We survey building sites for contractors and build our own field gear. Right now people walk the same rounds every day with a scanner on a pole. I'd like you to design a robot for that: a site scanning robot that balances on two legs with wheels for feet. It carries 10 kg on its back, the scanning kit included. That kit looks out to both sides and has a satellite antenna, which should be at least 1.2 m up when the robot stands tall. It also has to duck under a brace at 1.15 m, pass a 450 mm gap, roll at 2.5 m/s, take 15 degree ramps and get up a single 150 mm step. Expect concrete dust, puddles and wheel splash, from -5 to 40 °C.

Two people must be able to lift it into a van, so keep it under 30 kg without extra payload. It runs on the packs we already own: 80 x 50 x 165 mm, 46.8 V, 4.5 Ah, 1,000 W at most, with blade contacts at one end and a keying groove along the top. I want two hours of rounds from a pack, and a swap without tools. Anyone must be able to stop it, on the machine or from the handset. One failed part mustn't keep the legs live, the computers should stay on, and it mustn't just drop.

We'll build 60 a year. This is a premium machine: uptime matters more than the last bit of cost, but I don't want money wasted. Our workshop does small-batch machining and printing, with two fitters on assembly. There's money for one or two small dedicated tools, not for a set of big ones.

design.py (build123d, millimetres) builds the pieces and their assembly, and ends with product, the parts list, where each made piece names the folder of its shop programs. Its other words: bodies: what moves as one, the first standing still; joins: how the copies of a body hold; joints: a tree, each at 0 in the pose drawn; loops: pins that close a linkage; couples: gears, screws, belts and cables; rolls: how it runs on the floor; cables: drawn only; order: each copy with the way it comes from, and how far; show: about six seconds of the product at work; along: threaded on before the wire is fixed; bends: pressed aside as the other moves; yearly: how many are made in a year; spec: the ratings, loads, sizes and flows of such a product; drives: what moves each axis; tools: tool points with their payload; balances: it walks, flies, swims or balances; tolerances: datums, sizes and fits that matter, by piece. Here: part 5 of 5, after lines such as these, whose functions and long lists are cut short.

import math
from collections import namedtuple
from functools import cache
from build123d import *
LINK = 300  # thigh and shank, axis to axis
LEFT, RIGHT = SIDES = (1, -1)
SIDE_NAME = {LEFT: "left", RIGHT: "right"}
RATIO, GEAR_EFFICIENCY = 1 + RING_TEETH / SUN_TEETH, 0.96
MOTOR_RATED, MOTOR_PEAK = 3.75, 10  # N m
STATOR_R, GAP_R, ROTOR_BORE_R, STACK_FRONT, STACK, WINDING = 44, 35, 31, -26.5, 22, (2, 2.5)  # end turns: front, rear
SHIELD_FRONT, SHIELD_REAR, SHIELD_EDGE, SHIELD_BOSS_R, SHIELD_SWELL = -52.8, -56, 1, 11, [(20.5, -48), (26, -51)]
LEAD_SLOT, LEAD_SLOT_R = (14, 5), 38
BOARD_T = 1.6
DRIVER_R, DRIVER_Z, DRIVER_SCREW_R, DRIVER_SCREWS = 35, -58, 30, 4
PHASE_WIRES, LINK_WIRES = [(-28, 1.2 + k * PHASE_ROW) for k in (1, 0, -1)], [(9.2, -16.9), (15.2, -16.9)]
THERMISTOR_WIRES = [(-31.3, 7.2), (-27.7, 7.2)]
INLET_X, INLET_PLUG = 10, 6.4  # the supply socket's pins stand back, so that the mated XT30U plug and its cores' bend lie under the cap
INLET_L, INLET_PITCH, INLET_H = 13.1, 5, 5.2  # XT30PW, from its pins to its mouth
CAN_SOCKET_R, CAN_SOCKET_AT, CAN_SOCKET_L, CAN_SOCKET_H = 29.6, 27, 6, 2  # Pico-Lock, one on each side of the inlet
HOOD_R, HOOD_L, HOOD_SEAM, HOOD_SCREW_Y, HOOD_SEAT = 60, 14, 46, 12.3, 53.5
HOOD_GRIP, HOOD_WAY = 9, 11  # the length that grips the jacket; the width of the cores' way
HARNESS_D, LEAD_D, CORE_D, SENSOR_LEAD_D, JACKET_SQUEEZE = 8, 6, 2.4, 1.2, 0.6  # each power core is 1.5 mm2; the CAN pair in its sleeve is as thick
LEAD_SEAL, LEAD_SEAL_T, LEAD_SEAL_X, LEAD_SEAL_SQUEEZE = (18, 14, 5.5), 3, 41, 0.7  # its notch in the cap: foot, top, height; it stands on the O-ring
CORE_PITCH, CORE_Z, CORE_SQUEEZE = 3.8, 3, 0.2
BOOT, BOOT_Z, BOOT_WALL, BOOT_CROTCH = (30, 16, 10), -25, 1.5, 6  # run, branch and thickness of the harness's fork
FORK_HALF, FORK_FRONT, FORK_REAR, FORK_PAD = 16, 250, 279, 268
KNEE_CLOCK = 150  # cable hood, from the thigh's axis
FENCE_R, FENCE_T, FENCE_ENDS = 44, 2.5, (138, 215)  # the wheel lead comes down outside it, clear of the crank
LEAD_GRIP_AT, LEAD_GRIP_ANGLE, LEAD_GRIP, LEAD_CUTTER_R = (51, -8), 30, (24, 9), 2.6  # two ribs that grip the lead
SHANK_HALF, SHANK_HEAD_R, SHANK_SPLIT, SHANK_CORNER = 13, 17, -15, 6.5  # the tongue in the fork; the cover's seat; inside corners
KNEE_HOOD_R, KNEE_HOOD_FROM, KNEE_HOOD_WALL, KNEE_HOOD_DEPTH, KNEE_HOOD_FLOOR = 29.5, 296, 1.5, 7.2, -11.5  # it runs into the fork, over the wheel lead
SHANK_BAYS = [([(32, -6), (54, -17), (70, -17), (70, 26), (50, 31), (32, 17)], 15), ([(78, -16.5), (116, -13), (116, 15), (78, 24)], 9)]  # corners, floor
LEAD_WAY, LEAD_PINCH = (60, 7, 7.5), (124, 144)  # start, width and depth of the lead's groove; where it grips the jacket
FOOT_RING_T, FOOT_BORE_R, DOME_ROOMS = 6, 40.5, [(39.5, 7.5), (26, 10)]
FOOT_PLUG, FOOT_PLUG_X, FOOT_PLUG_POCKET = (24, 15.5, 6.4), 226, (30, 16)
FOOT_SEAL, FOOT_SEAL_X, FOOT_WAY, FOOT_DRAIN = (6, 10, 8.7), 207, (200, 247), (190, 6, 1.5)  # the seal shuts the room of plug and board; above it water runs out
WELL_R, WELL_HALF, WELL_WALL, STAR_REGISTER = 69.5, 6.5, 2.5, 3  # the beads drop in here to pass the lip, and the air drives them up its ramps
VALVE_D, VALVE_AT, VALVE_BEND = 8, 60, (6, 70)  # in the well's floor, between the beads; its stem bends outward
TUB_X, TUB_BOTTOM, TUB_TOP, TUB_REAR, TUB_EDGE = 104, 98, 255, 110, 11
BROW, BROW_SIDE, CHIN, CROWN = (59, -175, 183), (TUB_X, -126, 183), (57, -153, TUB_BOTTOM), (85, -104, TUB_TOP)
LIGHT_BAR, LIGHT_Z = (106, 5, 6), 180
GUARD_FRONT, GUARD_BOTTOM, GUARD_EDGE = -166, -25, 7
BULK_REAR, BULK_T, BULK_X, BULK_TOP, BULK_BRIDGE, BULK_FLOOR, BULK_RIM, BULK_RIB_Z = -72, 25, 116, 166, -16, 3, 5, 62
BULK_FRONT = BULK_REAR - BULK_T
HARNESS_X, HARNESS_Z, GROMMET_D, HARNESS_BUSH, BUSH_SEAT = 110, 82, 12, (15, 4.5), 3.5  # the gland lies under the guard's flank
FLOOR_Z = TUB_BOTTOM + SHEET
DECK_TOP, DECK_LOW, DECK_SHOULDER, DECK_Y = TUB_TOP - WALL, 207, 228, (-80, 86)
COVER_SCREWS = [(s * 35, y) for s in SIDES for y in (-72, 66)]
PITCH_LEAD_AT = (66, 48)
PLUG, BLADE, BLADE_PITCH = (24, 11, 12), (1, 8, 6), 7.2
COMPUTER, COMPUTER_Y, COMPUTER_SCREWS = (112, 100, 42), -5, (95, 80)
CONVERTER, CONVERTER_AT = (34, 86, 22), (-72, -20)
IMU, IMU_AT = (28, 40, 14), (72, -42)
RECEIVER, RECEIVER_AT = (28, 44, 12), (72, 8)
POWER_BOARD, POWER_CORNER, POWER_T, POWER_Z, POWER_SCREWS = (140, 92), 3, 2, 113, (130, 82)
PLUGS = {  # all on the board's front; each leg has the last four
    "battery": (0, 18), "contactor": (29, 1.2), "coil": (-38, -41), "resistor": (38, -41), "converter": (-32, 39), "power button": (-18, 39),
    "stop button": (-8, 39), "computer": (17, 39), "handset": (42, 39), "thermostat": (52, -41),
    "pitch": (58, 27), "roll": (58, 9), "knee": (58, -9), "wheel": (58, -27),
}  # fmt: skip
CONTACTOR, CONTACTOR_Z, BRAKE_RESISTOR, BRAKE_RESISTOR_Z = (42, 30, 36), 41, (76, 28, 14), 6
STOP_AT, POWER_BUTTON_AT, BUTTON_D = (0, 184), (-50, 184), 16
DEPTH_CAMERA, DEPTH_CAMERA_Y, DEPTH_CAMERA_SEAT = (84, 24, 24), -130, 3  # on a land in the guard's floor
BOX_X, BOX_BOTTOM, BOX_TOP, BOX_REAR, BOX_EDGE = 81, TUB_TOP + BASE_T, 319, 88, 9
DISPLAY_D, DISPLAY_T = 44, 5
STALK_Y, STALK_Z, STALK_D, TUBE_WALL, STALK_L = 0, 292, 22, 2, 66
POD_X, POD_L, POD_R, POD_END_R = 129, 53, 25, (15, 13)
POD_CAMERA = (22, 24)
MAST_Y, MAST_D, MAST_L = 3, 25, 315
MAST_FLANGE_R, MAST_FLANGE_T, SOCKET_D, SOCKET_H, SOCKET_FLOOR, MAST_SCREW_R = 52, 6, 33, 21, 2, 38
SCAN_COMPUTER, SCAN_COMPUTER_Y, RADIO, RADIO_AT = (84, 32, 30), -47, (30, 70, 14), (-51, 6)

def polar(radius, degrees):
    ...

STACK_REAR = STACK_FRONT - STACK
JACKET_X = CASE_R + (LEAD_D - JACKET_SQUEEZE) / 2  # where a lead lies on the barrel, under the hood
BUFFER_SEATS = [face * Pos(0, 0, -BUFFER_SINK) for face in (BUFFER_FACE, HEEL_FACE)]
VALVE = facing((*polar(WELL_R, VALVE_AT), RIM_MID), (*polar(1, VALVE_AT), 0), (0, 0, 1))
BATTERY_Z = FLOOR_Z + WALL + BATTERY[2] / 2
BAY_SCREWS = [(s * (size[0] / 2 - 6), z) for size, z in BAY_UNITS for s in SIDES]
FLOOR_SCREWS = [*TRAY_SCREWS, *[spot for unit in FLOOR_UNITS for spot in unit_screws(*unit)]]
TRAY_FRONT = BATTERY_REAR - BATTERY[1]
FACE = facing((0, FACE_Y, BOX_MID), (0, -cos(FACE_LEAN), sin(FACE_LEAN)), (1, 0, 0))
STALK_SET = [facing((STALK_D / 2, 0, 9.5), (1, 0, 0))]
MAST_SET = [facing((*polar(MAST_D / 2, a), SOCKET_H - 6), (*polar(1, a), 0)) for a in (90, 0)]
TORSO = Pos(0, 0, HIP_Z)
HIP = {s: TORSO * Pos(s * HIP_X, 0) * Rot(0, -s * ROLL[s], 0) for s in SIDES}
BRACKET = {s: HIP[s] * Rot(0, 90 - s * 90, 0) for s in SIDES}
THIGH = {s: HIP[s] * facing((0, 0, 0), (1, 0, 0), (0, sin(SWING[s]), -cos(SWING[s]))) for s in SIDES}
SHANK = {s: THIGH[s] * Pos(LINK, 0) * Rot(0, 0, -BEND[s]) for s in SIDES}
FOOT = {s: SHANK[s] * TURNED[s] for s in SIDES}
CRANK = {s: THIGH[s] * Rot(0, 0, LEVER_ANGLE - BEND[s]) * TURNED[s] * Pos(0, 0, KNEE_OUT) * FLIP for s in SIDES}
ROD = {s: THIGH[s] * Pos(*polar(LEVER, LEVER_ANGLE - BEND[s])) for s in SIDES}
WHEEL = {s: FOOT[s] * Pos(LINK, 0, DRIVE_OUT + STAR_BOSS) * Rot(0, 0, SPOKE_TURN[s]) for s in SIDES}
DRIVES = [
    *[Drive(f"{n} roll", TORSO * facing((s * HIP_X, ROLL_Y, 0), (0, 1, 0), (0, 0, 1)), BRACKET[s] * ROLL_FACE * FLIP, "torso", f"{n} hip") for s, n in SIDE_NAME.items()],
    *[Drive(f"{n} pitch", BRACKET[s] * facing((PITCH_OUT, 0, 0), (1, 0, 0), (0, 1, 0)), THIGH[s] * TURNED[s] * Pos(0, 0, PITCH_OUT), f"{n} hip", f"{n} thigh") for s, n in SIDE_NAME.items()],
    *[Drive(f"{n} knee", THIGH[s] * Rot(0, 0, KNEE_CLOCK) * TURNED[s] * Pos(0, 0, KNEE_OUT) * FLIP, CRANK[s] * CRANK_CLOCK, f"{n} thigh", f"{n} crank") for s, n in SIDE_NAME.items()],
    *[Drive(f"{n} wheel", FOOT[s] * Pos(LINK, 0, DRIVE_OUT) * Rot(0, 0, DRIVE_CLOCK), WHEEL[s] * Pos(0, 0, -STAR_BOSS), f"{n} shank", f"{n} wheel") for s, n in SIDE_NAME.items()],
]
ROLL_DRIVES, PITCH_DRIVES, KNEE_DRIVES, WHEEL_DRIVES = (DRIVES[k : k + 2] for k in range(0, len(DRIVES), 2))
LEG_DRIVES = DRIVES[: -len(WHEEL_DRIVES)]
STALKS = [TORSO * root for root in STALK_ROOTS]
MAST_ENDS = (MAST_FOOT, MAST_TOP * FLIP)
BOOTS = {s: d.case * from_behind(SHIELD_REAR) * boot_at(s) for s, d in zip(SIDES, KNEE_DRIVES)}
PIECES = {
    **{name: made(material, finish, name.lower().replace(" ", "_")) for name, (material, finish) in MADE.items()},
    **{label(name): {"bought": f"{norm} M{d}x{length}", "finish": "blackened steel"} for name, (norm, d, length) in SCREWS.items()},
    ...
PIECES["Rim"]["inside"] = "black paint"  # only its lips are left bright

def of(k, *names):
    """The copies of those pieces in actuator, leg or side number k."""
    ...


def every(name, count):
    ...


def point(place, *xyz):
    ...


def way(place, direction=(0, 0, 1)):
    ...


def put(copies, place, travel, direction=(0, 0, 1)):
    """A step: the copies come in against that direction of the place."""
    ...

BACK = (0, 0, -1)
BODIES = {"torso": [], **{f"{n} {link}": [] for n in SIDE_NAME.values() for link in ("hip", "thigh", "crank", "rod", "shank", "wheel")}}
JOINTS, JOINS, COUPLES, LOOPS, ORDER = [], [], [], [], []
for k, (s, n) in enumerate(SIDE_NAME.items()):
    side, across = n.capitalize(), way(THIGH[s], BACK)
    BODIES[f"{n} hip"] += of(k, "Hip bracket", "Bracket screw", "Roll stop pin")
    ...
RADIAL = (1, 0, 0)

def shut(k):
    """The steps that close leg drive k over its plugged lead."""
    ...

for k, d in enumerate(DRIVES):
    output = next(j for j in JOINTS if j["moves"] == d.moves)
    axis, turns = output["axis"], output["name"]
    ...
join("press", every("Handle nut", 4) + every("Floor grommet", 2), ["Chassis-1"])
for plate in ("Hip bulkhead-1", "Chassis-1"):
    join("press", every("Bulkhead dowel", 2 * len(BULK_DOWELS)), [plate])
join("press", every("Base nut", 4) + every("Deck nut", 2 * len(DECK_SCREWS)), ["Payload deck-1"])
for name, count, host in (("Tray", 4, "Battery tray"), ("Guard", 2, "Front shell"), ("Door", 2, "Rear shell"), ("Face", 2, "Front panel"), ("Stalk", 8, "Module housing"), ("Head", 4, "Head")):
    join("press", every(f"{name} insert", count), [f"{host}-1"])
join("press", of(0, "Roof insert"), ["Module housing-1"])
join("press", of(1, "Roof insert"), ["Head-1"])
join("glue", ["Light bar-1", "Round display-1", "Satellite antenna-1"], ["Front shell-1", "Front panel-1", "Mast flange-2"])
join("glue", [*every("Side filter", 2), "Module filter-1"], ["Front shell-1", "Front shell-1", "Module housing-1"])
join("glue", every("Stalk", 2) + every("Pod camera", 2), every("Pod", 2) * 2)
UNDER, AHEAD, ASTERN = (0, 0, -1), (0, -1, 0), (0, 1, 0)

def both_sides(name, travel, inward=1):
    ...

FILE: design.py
ORDER += [
    {"group": "tray", "steps": [{"put": ["Battery tray-1"]}, put(every("Tray insert", 4), TORSO, 10, UNDER),
        put("Battery socket-1", TORSO, 175, ASTERN), put(every("Socket screw", 2), TORSO, 15, AHEAD)]},
    {"group": "chassis", "steps": [
        {"put": ["Chassis-1"]}, *both_sides("Handle nut", 10, -1), put(every("Floor grommet", 2), TORSO, 10, UNDER), put("@tray", TORSO, 130),
        put(["Converter 24 V-1", "Inertial unit-1", "Handset receiver-1"], TORSO, 130), put(every("Floor screw", len(FLOOR_SCREWS)), TORSO, 15, UNDER)]},
    {"group": "deck", "steps": [
        {"put": ["Payload deck-1"]}, put(every("Base nut", 4), TORSO, 50, UNDER), *both_sides("Deck nut", 10, -1),
        put("Motion computer-1", TORSO, 60, UNDER), put(every("Computer screw", 4), TORSO, 15)]},
    {"group": "front shell", "steps": [{"put": ["Front shell-1"]}, put(every("Guard insert", 2), TORSO, 15, AHEAD), put("Light bar-1", TORSO, 15, AHEAD), *both_sides("Side filter", 20, -1)]},
    {"group": "rear shell", "steps": [
        {"put": ["Rear shell-1"]}, put(every("Door insert", 2), TORSO, 10, ASTERN), put(["Stop button-1", "Power button-1"], TORSO, 35, ASTERN),
        put(every("Button nut", 2), TORSO, 35, AHEAD)]},
    {"group": "guard", "steps": [{"put": ["Front guard-1"]}, put("Depth camera-1", TORSO, 60, ASTERN), put(every("Camera screw", 2), TORSO, 15, UNDER)]},
    {"group": "module base", "steps": [
        {"put": ["Module base-1"]}, put(["Scan computer-1", "Radio-1"], TORSO, 20), put(every("Module screw", 4), TORSO, 15, UNDER), put(every("Mast pillar", 4), TORSO, 20)]},
    {"group": "front panel", "steps": [{"put": ["Front panel-1"]}, put(every("Face insert", 2), FACE, 10, BACK), put("Round display-1", FACE, 10)]},
    {"group": "module housing", "steps": [
        {"put": ["Module housing-1"]}, put("Module filter-1", TORSO, 180, AHEAD), put(of(0, "Roof insert"), TORSO, 10), put("@front panel", FACE, 20),
        *[{"put": of(k, "Face screw"), "path": [way(FACE, (0, 0, -12)), [-20 * s, 12, 0], [0, 0, -60]]} for k, s in enumerate(SIDES)],
        *[step for k, p in enumerate(STALKS) for step in (
            *[put(of(k, name), p, 25) for name in ("Stalk insert", "Stalk flange", "Stalk screw", "Stalk")], put(of(k, "Set screw"), p * STALK_SET[0], 10),
            put(of(k, "Pod"), p, 30), put(of(k, "Pod camera"), p, 30))]]},
    {"group": "head", "steps": [{"put": ["Head-1"]}, put(every("Head insert", 4) + of(1, "Roof insert"), TORSO, 10, UNDER)]},
    {"put": ["Hip bulkhead-1"]},
    put(["Contactor-1", "Braking resistor-1"], TORSO, 40, AHEAD), put(every("Bay screw", len(BAY_SCREWS)), TORSO, 15, ASTERN),
    *both_sides("Harness grommet", 15), *both_sides("Gland plate", 15), *both_sides("Gland screw", 15),
]  # fmt: skip
for k, (s, n) in enumerate(SIDE_NAME.items()):
    side, (roll, pitch, knee, wheel) = n.capitalize(), DRIVES[k::2]
    outward = lambda copies, travel=40: put(copies, FOOT[s], travel)
    inward = lambda copies, travel=40: put(copies, FOOT[s], travel, BACK)
    valve_turn = {"at": point(WHEEL[s] * VALVE, VALVE_BEND[0], 0, -WELL_WALL / 2), "axis": way(WHEEL[s] * VALVE, (0, 1, 0)), "angle": VALVE_BEND[1]}
    outer_bearing, inner_bearing = map(list, zip(of(k, "Knee bearing inner ring"), of(k, "Knee bearing outer ring")))
    ORDER += [
        {"group": f"{n} bracket", "steps": [{"put": of(k, "Hip bracket")}, put(of(k, "Roll stop pin"), TORSO, 15, AHEAD)]},
        {"group": f"{n} inner thigh", "steps": [
            {"put": [f"{side} inner thigh-1"]}, inward(of(k, "Pitch stop pin", "Crank needle bearing")), outward(of(k, "Thigh dowel")), outward(inner_bearing),
            outward(of(k, "Lead cover")), outward(of(k, "Lead cover screw"))]},
        {"group": f"{n} rod", "steps": [
            {"put": of(k, "Knee rod")}, outward(of(k, "Rod needle bearing")), *[put(ring, ROD[s], 10, (0, 0, t)) for ring, t in zip(of(k, "Rod seal"), SIDES)]]},
        {"group": f"{n} shank", "steps": [
            {"put": [f"{side} shank-1"]}, outward(of(k, "Knee pin"), 50), *[put(pad, SHANK[s] * seat, 15) for pad, seat in zip(of(k, "Knee buffer"), BUFFER_SEATS)]]},
        # all of the linkage's pins are pressed on the bench, before it meets a bearing of the thigh or the actuator
        {"group": f"{n} linkage", "steps": [
            {"put": of(k, "Knee crank")}, inward(of(k, "Crank pivot pin")), put(f"@{n} rod", CRANK[s], 40, (1, 0, 0)), inward(of(k, "Rod pin")[0]),
            put(f"@{n} shank", SHANK[s], 80, (1, 0, 0)), outward(of(k, "Rod pin")[1])]},
        {"group": f"{n} outer thigh", "steps": [
            {"put": [f"{side} outer thigh-1"]}, inward(outer_bearing), outward(f"@{knee.name} actuator"), inward(of(k + 4, "Mount screw")),
            inward(f"@{n} linkage", 60), inward(of(k, "Crank screw"), 50)]},
        {"group": f"{n} shank cover", "steps": [{"put": [f"{side} shank cover-1"]}, outward(of(k, "Foot gasket"), 15)]},
        {"group": f"{n} wheel", "steps": [
            {"put": of(k, "Rim")}, {**put(of(k, "Tyre valve"), WHEEL[s] * VALVE, 30), "turn": valve_turn},
            outward(of(k, "Tyre"), 60), outward(of(k, "Spoke star")), outward(of(k, "Rim screw"))]},
        put(f"@{roll.name} actuator", TORSO, 40, AHEAD), put(of(k, "Mount screw"), TORSO, 20, ASTERN),
        *[put(of(k, name), TORSO, 60, (s, 0, 0)) for name in ("Roll collar", "Collar screw")],
        {"group": f"{n} hip", "steps": [{"put": [f"@{n} bracket"]}, inward(f"@{pitch.name} actuator"), outward(of(k + 2, "Mount screw"))]},
        put(f"@{n} hip", TORSO, 140, ASTERN), put(of(k, "Bracket screw"), TORSO, 30, ASTERN),
        outward(f"@{n} inner thigh"), outward(of(k, "Thigh hub screw")), outward(f"@{n} outer thigh", 70), inward(of(k, "Thigh screw"), 35),
        *[step(of(k, name)[i], 20) for i, step in enumerate((outward, inward)) for name in ("Knee washer", "Knee screw")],
        put(of(k, "Harness boot"), knee.case, 20, RADIAL), *shut(k + 4), put(of(k, "Duct screw"), knee.case, 35, RADIAL),
        outward(f"@{wheel.name} actuator"), inward(of(k, "Drive screw")), inward(of(k, "Foot plug", "Foot seal"), 15),
        {"put": [f"@{n} shank cover"], "path": [way(FOOT[s], move) for move in ((0, 0, -0.4), (5, 0, 0), (0, 0, -20))]},  # its hood slides under the fork's cheek
        inward(of(k, "Shank screw"), 20), outward(f"@{n} wheel", 50), outward(of(k, "Wheel screw")),
    ]  # fmt: skip
ORDER += [
    put("@chassis", TORSO, 110), *both_sides("Bulkhead screw", 20), *both_sides("Bulkhead dowel", 20),
    put("Power board-1", TORSO, 20, AHEAD), put(every("Power board screw", 4), TORSO, 15, AHEAD),
    put("@deck", TORSO, 40), *both_sides("Deck screw", 15), put("@front shell", TORSO, 170, AHEAD), put("@rear shell", TORSO, 70, ASTERN),
    *both_sides("Shell screw", 15), put("@guard", TORSO, 265, AHEAD), put(every("Guard screw", 4), TORSO, 80, AHEAD), *both_sides("Panel screw", 30),
    *both_sides("Handle", 30), *both_sides("Handle screw", 90),
    put("Upper cover-1", TORSO, 80), put(every("Cover screw", len(COVER_SCREWS)), TORSO, 15),
    put("@module base", TORSO, 20), put(every("Base screw", 4), TORSO, 30), put("@module housing", TORSO, 70),
    put("Mast flange-1", TORSO, 20), put(of(0, "Mast screw", "Roof screw"), TORSO, 20), put("Mast-1", TORSO, 30), put("Mast flange-2", TORSO, 30),
    *[put(of(len(STALKS) + i, "Set screw"), p * h, 10) for i, (p, h) in enumerate((p, h) for p in MAST_ENDS for h in MAST_SET)],
    put("Satellite antenna-1", TORSO, 20), put("@head", TORSO, 30), *[put(screw, TORSO, 20, UNDER) for screw in of(1, "Mast screw", "Roof screw")],
    put("Battery-1", TORSO, 180, ASTERN), put("Battery door-1", TORSO, 20, ASTERN), put(every("Door screw", 2), TORSO, 20, ASTERN),
]  # fmt: skip


def cable(d, finish, *runs):
    """A cable through runs of (body, place, points). Where a hole guides it, a point has three more numbers: its direction."""
    spots = [(body, Vector(point(place, *p[:3])), p[3:] and Vector(way(place, p[3:]))) for body, place, points in runs for p in points]
    steps = [(b[1] - a[1]).normalized() for a, b in zip(spots, spots[1:])]
    through = []
    for k, (body, p, guided) in enumerate(spots):
        heading = guided or sum(steps[max(k - 1, 0) : k + 1], Vector())
        through.append([body, list(p), [round(v, 4) for v in heading.normalized()]])
    return {"d": d, "finish": finish, "through": through}


def on_torso(d, finish, *points):
    return cable(d, finish, ("torso", TORSO, points))


def plug(name, s=1, aside=0, length=20):
    """A lead's first stretch: straight out of its mated plug on the power board."""
    x, up = PLUGS[name]
    return [(s * x + aside, BULK_FRONT - POWER_T - out, POWER_Z + up, 0, -1, 0) for out in (6, length)]


def under_hood(drive):
    """The stretch of a jacket that the hood clamps, toward its end."""
    return drive.on, drive.case, [(JACKET_X, 0, SHIELD_REAR + HOOD_L - k * HOOD_GRIP, 0, 0, -1) for k in (0, 1)]


def through_seal(drive, t):
    """One of a lead's three cores, from the hood through the seal. There the CAN sleeve ends; the power cores go on to their plug in the inlet."""
    points = [(JACKET_X, CORE_D, HOOD_GRIP - HOOD_L, 0, 0, -1), *[(x, CORE_PITCH, CORE_Z, -1, 0, 0) for x in (LEAD_SEAL_X + LEAD_SEAL_T + 0.5, LEAD_SEAL_X)]]
    if t:
        points += [(INLET_X + INLET_L + out, INLET_PITCH / 2, SHIELD_REAR - DRIVER_Z + BOARD_T + INLET_H / 2, -1, 0, 0) for out in (INLET_PLUG + 1.5, 0)]
    return drive.on, drive.case, [(x, -t * y, SHIELD_REAR - z, *heading) for x, y, z, *heading in points]


def can_socket(drive, t):
    """A CAN pair's last stretch: into one of the driver board's two CAN sockets."""
    level, inward = DRIVER_Z - BOARD_T - CAN_SOCKET_H / 2, (*polar(-1, t * CAN_SOCKET_AT), 0)
    return drive.on, drive.case, [(*polar(CAN_SOCKET_R + out, t * CAN_SOCKET_AT), level, *inward) for out in (CAN_SOCKET_L / 2 + 1.5, 0)]


def round_rim(drive, t):
    """A CAN pair leaves its sleeve, and runs under a power core and round the driver board's rim."""
    rim = [(*polar(radius, t * angle), SHIELD_REAR - z, *polar(1, t * (angle + 90)), 0) for radius, angle, z in ((36.6, 7.5, 1.4), (38.5, 20, 4.2))]
    return drive.on, drive.case, [(LEAD_SEAL_X, 0, SHIELD_REAR - CORE_Z, -1, 0, 0), *rim]


def in_boot(s, toward, t):
    """A core turns out of the harness into one of the boot's arms."""
    level, (run, branch) = BOOT[2] / 2 + t * CORE_D / 2, (BOOT[0] / 2 - 3 * BOOT_WALL, BOOT[1] - 3 * BOOT_WALL)
    return f"{SIDE_NAME[s]} thigh", BOOTS[s], [(toward * CORE_D / 2, branch, level, 0, -1, 0), (toward * run, 0, level, toward, 0, 0)]


def off_barrel(drive):
    """Before the hood a lead comes down onto the barrel in a quarter circle."""
    return drive.on, drive.case, [(JACKET_X + 3 * LEAD_D, 0, SHIELD_REAR + HOOD_L + 3 * LEAD_D, -1, 0, 0)]


# Supply and signals
#   battery, 46.8 V, 21 A (1000 W)  -> socket -> power board: fuse 30 A, surge clamp; fuse 10 A before the converter
#       two stop channels, one for the contactor and one for the switch; either cuts the bus alone. Each is fed behind the power button and runs through
#         a relay of the motion computer, a contact of the stop button and one of the handset's receiver; the contactor's also through the resistor's thermostat
#       when a loop opens, the motion computer sets the robot down on its heels, and each channel's own timer on the power board opens its switch after 2 s whatever the computer does
#       before each start the computer closes each channel alone, and reads the rail behind each switch on a 24 V input: with only the switch on, a live rail
#         behind the contactor shows a welded contact; with only the contactor on, a live bus shows shorted transistors. It won't start on either
#       then it closes both channels, and opens first the switch's and then the contactor's: the rail behind each must fall after 2 s, or that timer is stuck and it won't start
#       braking resistor, 17 A      <- chopper on the power board, above 56.5 V: it takes what a full or cold pack refuses
#       roll lead, pitch lead       -> roll and pitch driver boards
#       leg harness, two pairs      -> boot, where they part without a joint: one to the knee driver board, one as the wheel lead -> foot plug -> pigtail of the wheel driver board
#       CAN                         -> roll, pitch and knee driver boards; from the knee's second socket back through the same sleeve and the boot, and in the wheel lead -> foot plug -> wheel driver board
#       each driver board feeds its motor's three phases, and reads the winding's thermistor, the rotor's magnet and, in the legs, the vernier's
#       there are no brakes: a driver that loses bus or CAN shorts its phases in pulses, lives on what they give, and lets the leg sink onto its buffer
#   24 V, 8 A, from the converter   <- power button; stays on after a stop
#       motion computer (CAN, two relays and four inputs to the power board; USB, 5 V, to inertial unit, handset receiver and depth camera; its fan; the light bar on an output)
#       payload lead, 100 W, looped through the motion computer's terminals -> scan computer (USB, 5 V, to display, pod cameras and radio; the radio feeds the satellite antenna)
#       Ethernet between the two computers: route and halt one way, odometry, attitude and depth the other
JACKET, RED, CAN_SLEEVE = "black rubber", "red plastic", "grey plastic"
POLES = ((1, RED), (-1, JACKET))
COMPUTER_FRONT, COMPUTER_REAR = COMPUTER_Y - COMPUTER[1] / 2, COMPUTER_Y + COMPUTER[1] / 2
SCAN_REAR, RADIO_SIDE = SCAN_COMPUTER_Y + SCAN_COMPUTER[1] / 2, RADIO_AT[0] + RADIO[0] / 2
CONTACTOR_FRONT, RESISTOR_FRONT = (BULK_REAR - BULK_FLOOR - size[2] for size in (CONTACTOR, BRAKE_RESISTOR))
HARNESS_FORK = (77, -114, HARNESS_Z, 0.3, 1, 0)  # where its two pairs leave the jacket for their plugs
HARNESS_LOOP = [(43, -92, 76), (60, -108, 57), (66, -108, 29), (62, -86, 11), (52, -60, 21), (48, -48, 42)]
LEAD_WAVE = [(85, 20), (113, 32), (145, 20), (178, 7), (212, 21), (243, 31), (268, 22), (276, 2)]
CABLES = [
    *[on_torso(4, colour, *plug("battery", 1, s * 3.6, 26), (s * 3.6, -143, 152), (s * 3.6, -122, 178), (s * 3.6, -84, 178), (s * 3.6, TRAY_FRONT - PLUG[1], 158, 0, 0, -1),
               (s * 3.6, TRAY_FRONT - PLUG[1], BATTERY_Z + PLUG[2] / 2)) for s, colour in POLES],
    *[on_torso(4, RED, *[(x, y, z + s * 3.6, *heading) for x, y, z, *heading in plug("contactor", length=26)], (22 + s * 5, -139, 96), (s * 10, -134, 60),
               (s * 10, CONTACTOR_FRONT, CONTACTOR_Z, 0, 1, 0)) for s in SIDES],
    on_torso(2.5, RED, *plug("coil", length=12), (-32, -119, 56), (-16, CONTACTOR_FRONT, CONTACTOR_Z + 8, 0, 1, 0)),
    on_torso(4, RED, *plug("resistor"), (37, -131, 54), (33, -116, 18), (30, RESISTOR_FRONT, BRAKE_RESISTOR_Z, 0, 1, 0)),
    on_torso(2.5, JACKET, *plug("thermostat", length=12), (46, -119, 56), (38, -112, 24), (22, RESISTOR_FRONT, BRAKE_RESISTOR_Z + 6, 0, 1, 0)),
    on_torso(4, RED, *plug("converter"), (-35, -130, 170), (-46, -108, 190), (-66, -72, 188), (-72, -55, 155), (-72, -52, FLOOR_Z + CONVERTER[2])),
    on_torso(4, RED, (-72, 12, FLOOR_Z + CONVERTER[2]), (-72, 14, 160), (-70, 10, 200), (-66, 4, 228), (-COMPUTER[0] / 2, 0, 236)),
    on_torso(5, JACKET, *plug("computer", length=12), (18, -126, 170), (20, -96, 202), (20, -72, 232), (20, COMPUTER_FRONT, 238)),
    on_torso(3, JACKET, (72, -42, FLOOR_Z + IMU[2]), (72, -42, 160), (70, -38, 215), (66, -32, 232), (COMPUTER[0] / 2, -30, 238)),
    on_torso(3, JACKET, (72, 8, FLOOR_Z + RECEIVER[2]), (72, 8, 160), (70, 8, 215), (66, 8, 232), (COMPUTER[0] / 2, 8, 238)),
    on_torso(2.5, RED, *plug("handset", length=12), (42, -118, 166), (46, -98, 186), (66, -66, 190), (79, -20, 155), (78, 0, FLOOR_Z + RECEIVER[2])),
    on_torso(4, JACKET, (-24, DEPTH_CAMERA_Y, GUARD_BOTTOM + DEPTH_CAMERA_SEAT + DEPTH_CAMERA[2]), (-24, -134, 60), (-24, -140, 130), (-22, -132, 188), (-14, -85, 228), (-10, COMPUTER_FRONT, 238)),
    on_torso(2.5, RED, (0, BROW[1] + 1 + LIGHT_BAR[1], LIGHT_Z), (0, -155, LIGHT_Z), (8, -110, 205), (8, -75, 234), (8, COMPUTER_FRONT, 238)),
    *[on_torso(3, RED, *plug(name, length=12), (PLUGS[name][0] - 3, -118, 165), (PLUGS[name][0] - 4, -98, 182), (x / 2 - 8, -40, 184), (x, 60, z), (x, TUB_REAR - 28, z))
      for name, (x, z) in (("stop button", STOP_AT), ("power button", POWER_BUTTON_AT))],
    *[on_torso(5, finish, (x, COMPUTER_REAR, 224, 0, 1, 0), (x, 63, 242, 0, 0, 1), (x, 63, 258, 0, 0, 1), (x, 45, 276, 0, -1, 0), (x, SCAN_REAR, 276))
      for x, finish in ((-3, JACKET), (3, "blue plastic"))],  # payload lead and Ethernet
    on_torso(3, JACKET, (-12, SCAN_REAR, 266), (-13, -14, 266), (-24, -4, 266), (RADIO_SIDE, -4, 266)),
    cable(3, JACKET, ("torso", TORSO, [(0, SCAN_COMPUTER_Y - SCAN_COMPUTER[1] / 2, 276)]), ("torso", TORSO * FACE, [(0, -5, -15), (0, -5, -DISPLAY_T)])),
    on_torso(3, JACKET, (RADIO_SIDE, 10, 266), (-20, 9, 270), (-4, 5, 290), (0, MAST_Y, 315), (0, MAST_Y, 345), (0, MAST_Y, BOX_TOP + 2 * SOCKET_FLOOR + MAST_L)),
]
for k, (s, n) in enumerate(SIDE_NAME.items()):
    roll, pitch, knee, wheel = DRIVES[k::2]
    x = lambda *points: [[v * t for v, t in zip(p, (s, 1, 1) * 2)] for p in points]
    z = lambda *points: [[v * t for v, t in zip(p, (1, 1, s) * 2)] for p in points]
    harness_y, lead_z, seal_z = BULK_REAR - BULK_T / 2, SHANK_SPLIT + LEAD_WAY[2] / 2, SHANK_SPLIT + FOOT_SEAL[2] / 2
    fence_r, storey_z = FENCE_R + LEAD_D / 2 + 0.5, -FORK_HALF - LEAD_D / 2 - 0.5
    plug_ends = [FOOT_PLUG_X + t * FOOT_PLUG[0] / 2 for t in (-1, 1)]
    sleeve_mouth = knee.on, BOOTS[s], [(-s * BOOT[0] / 2, 0, BOOT[2] / 2, -s, 0, 0)]
    CABLES += [
        on_torso(3, JACKET, *x((10, SCAN_REAR, 276), (17, -9, 282), (45, STALK_Y, STALK_Z), (BOX_X, STALK_Y, STALK_Z), (POD_X + POD_L - POD_CAMERA[1], STALK_Y, STALK_Z))),
        cable(LEAD_D, JACKET, ("torso", TORSO, x(*plug("roll", length=16), (62, -131, 108), (77, -127, 92), (97, -112, 88))), off_barrel(roll), under_hood(roll)),
        on_torso(4, JACKET, *x(*plug("knee", length=16), (57, -130, 92), (66, -128, 82), HARNESS_FORK)),
        on_torso(4, JACKET, *x(*plug("wheel", length=16), (64, -124, 82), HARNESS_FORK)),
        # 200 mm hang free between gland and boot, within the handle's reach; roll and pitch part the two by 145 mm at most
        cable(HARNESS_D, JACKET, ("torso", TORSO, x(HARNESS_FORK, *[(at, harness_y, HARNESS_Z, 1, 0, 0) for at in (HARNESS_X - BULK_RIM, HARNESS_X + 3)])),
              (f"{n} hip", HIP[s], x(*HARNESS_LOOP)), (knee.on, BOOTS[s], [(0, at, BOOT[2] / 2, 0, -1, 0) for at in (BOOT[1] + 2, BOOT[1] - 3 * BOOT_WALL)])),
        *[cable(CORE_D, colour, in_boot(s, s, t)) for t, colour in POLES],
        *[cable(CORE_D, colour, in_boot(s, -s, t), (knee.on, BOOTS[s], [(-s * BOOT[0] / 2, 0, BOOT[2] / 2 + t * CORE_D / 2, -s, 0, 0)]), through_seal(knee, t)) for t, colour in POLES],
        cable(CORE_D, CAN_SLEEVE, sleeve_mouth, through_seal(knee, 0)),
        cable(SENSOR_LEAD_D, CAN_SLEEVE, in_boot(s, -s, 0), sleeve_mouth),
        cable(SENSOR_LEAD_D, CAN_SLEEVE, (knee.on, BOOTS[s], [(s * (BOOT[0] / 2 - 3 * BOOT_WALL), 0, BOOT[2] / 2, -s, 0, 0), (0, -CORE_D, BOOT[2] / 2)]), sleeve_mouth),
        cable(SENSOR_LEAD_D, CAN_SLEEVE, round_rim(knee, 1), can_socket(knee, 1)),
        # 210 mm hang free under the floor, for the whole of roll
        cable(LEAD_D, JACKET, ("torso", TORSO, x(*plug("pitch"), (58, -138, 158), (58, -118, 177), (56, -70, 177), (54, -10, 166), (61, 36, 140),
                                                 (*PITCH_LEAD_AT, FLOOR_Z + 3, 0, 0, -1), (*PITCH_LEAD_AT, TUB_BOTTOM - 5, 0, 0, -1), (54, 92, 56))),
              (f"{n} hip", BRACKET[s], z((-57, 116, 12))), off_barrel(pitch), under_hood(pitch)),
        # 380 mm lie between the thigh's grip and the shank's; over the knee's range no bend is tighter than R23
        cable(LEAD_D, JACKET, (knee.on, BOOTS[s], [(s * at, 0, BOOT[2] / 2, s, 0, 0) for at in (BOOT[0] / 2 - 3 * BOOT_WALL, BOOT[0] / 2 + 2)]),
              (knee.on, THIGH[s], z((*polar(fence_r, KNEE_CLOCK), 0, 0, 0, -1), *[(*polar(fence_r, a), storey_z, *polar(1, a + 90), 0) for a in (175, 215, 260)], (20, -32, storey_z),
                                    *[(*[at + along for at, along in zip(LEAD_GRIP_AT, polar(t * LEAD_GRIP[0] / 2, LEAD_GRIP_ANGLE))], storey_z, *polar(1, LEAD_GRIP_ANGLE), 0) for t in (-1, 1)],
                                    *[(*spot, storey_z) for spot in LEAD_WAVE])),
              (f"{n} shank", SHANK[s], z((*polar(KNEE_HOOD_R - KNEE_HOOD_WALL - LEAD_D / 2 - 0.5, KNEE_HOOD_FROM), storey_z + 1), (38, -8, storey_z + 2.5),
                                         *[(at, 0, lead_z, 1, 0, 0) for at in (SHANK_BAYS[0][0][2][0], *LEAD_PINCH)], *[(at, 0, seal_z, 1, 0, 0) for at in (FOOT_WAY[0], plug_ends[0])]))),
        *[cable(CORE_D, colour, (wheel.on, FOOT[s], [(plug_ends[1], t * 2.5, seal_z - 1.5), *[(x, t * 2 - aside, SHANK_SPLIT - 2.5) for x, aside in ((FOOT_WAY[1] + 3, 0), (LINK - FOOT_BORE_R, 3), (280, 13))]]),
                (wheel.on, wheel.case, [(pad[0], -pad[1], DRIVER_Z - BOARD_T, 0, 0, 1)])) for (t, colour), pad in zip(POLES, LINK_WIRES)],
        cable(SENSOR_LEAD_D, CAN_SLEEVE, (wheel.on, FOOT[s], [(plug_ends[1], 4.3, seal_z - 1.5), *[(x, y, SHANK_SPLIT - 1, 1, 0, 0) for x, y in ((FOOT_WAY[1], 4.3), (LINK - FOOT_BORE_R - 1, 3))]]),
              can_socket(wheel, -1)),
    ]  # fmt: skip
CABLES += [cable(CORE_D, colour, through_seal(d, t)) for d in ROLL_DRIVES + PITCH_DRIVES for t, colour in (*POLES, (0, CAN_SLEEVE))]
CABLES += [cable(SENSOR_LEAD_D, CAN_SLEEVE, round_rim(d, -1), can_socket(d, -1)) for d in LEG_DRIVES]
CABLES += [
    cable(size, "#c08a2c plastic", (d.on, d.case, [
        (-LEAD_SLOT_R, -y / 3, STACK_REAR - WINDING[1]), (-LEAD_SLOT_R, -y / 3, SHIELD_REAR - 0.5, 0, 0, -1), (1 - DRIVER_R, -y * 0.6, DRIVER_Z - BOARD_T - 1.6),
        (x, -y, DRIVER_Z - BOARD_T - 1.3)]))
    for d in DRIVES for size, (x, y) in [*[(CORE_D, pad) for pad in PHASE_WIRES], (SENSOR_LEAD_D, THERMISTOR_WIRES[0])]
]  # fmt: skip

LEG_RATING = {"rated": round(MOTOR_RATED * RATIO * GEAR_EFFICIENCY), "peak": 80, "speed": 860}
WHEEL_RATING = {"rated": 20, "peak": 40, "speed": 1375}


def stance(lower, lean=0):
    """Both knees bent further by that angle, with the wheels kept under the hips."""
    return {f"{n} {joint}": angle for s, n in SIDE_NAME.items() for joint, angle in (("knee", lower), ("pitch", lower / 2), ("roll", s * lean))}

product = {
    "name": "Wheel-legged site scanning robot",
    "yearly": 60,
    "pieces": PIECES,
    "bodies": BODIES,
    "joins": JOINS,
    "joints": JOINTS,
    "loops": LOOPS,
    "couples": COUPLES,
    "bends": [[of(k, "Knee buffer")[0], f"{n.capitalize()} {half} thigh-1"] for k, n in enumerate(SIDE_NAME.values()) for half in ("inner", "outer")],
    # a knee's motor turns the crank, and the rod passes that turn to the knee one to one
    "drives": [{"joint": d.name, "by": of(k, "Motor stator", "Motor rotor"), "brake": False, **(LEG_RATING if d in LEG_DRIVES else WHEEL_RATING)} for k, d in enumerate(DRIVES)],
    "tools": [{"on": "Payload deck-1", "at": point(TORSO, 0, 0, DECK_TOP), "payload_kg": 10}],
    "balances": True,
    "rolls": {"along": list(AHEAD), "wheels": [[f"{n} wheel", f"Tyre-{k + 1}"] for k, n in enumerate(SIDE_NAME.values())]},
    "cables": CABLES,
    "tolerances": {"together": [["Chassis", "Hip bulkhead"]]},
    "order": ORDER,  # each lead comes with its plugs, and is laid before the cap, hood, bush or cover that holds it
    "show": [
        {"move": {"roll": 500}, "seconds": 1.5},
        {"move": stance(-55), "seconds": 1.2},
        {"light": True, "seconds": 0.5},
        {"move": stance(35), "seconds": 1.3},
        {"move": stance(0, 10), "seconds": 0.8},
        {"move": {**stance(0), "roll": 900}, "seconds": 1.2},
    ],
    # mass: 22.4 kg of platform links and an estimated 2 kg of top module; watts: 63 of electronics and 21 in each knee, unladen at 60 degrees of bend
    "spec": {"grams": 24400, "volts": 46.8, "watts": 105, "run_hours": 2, "celsius": [-5, 40]},
}
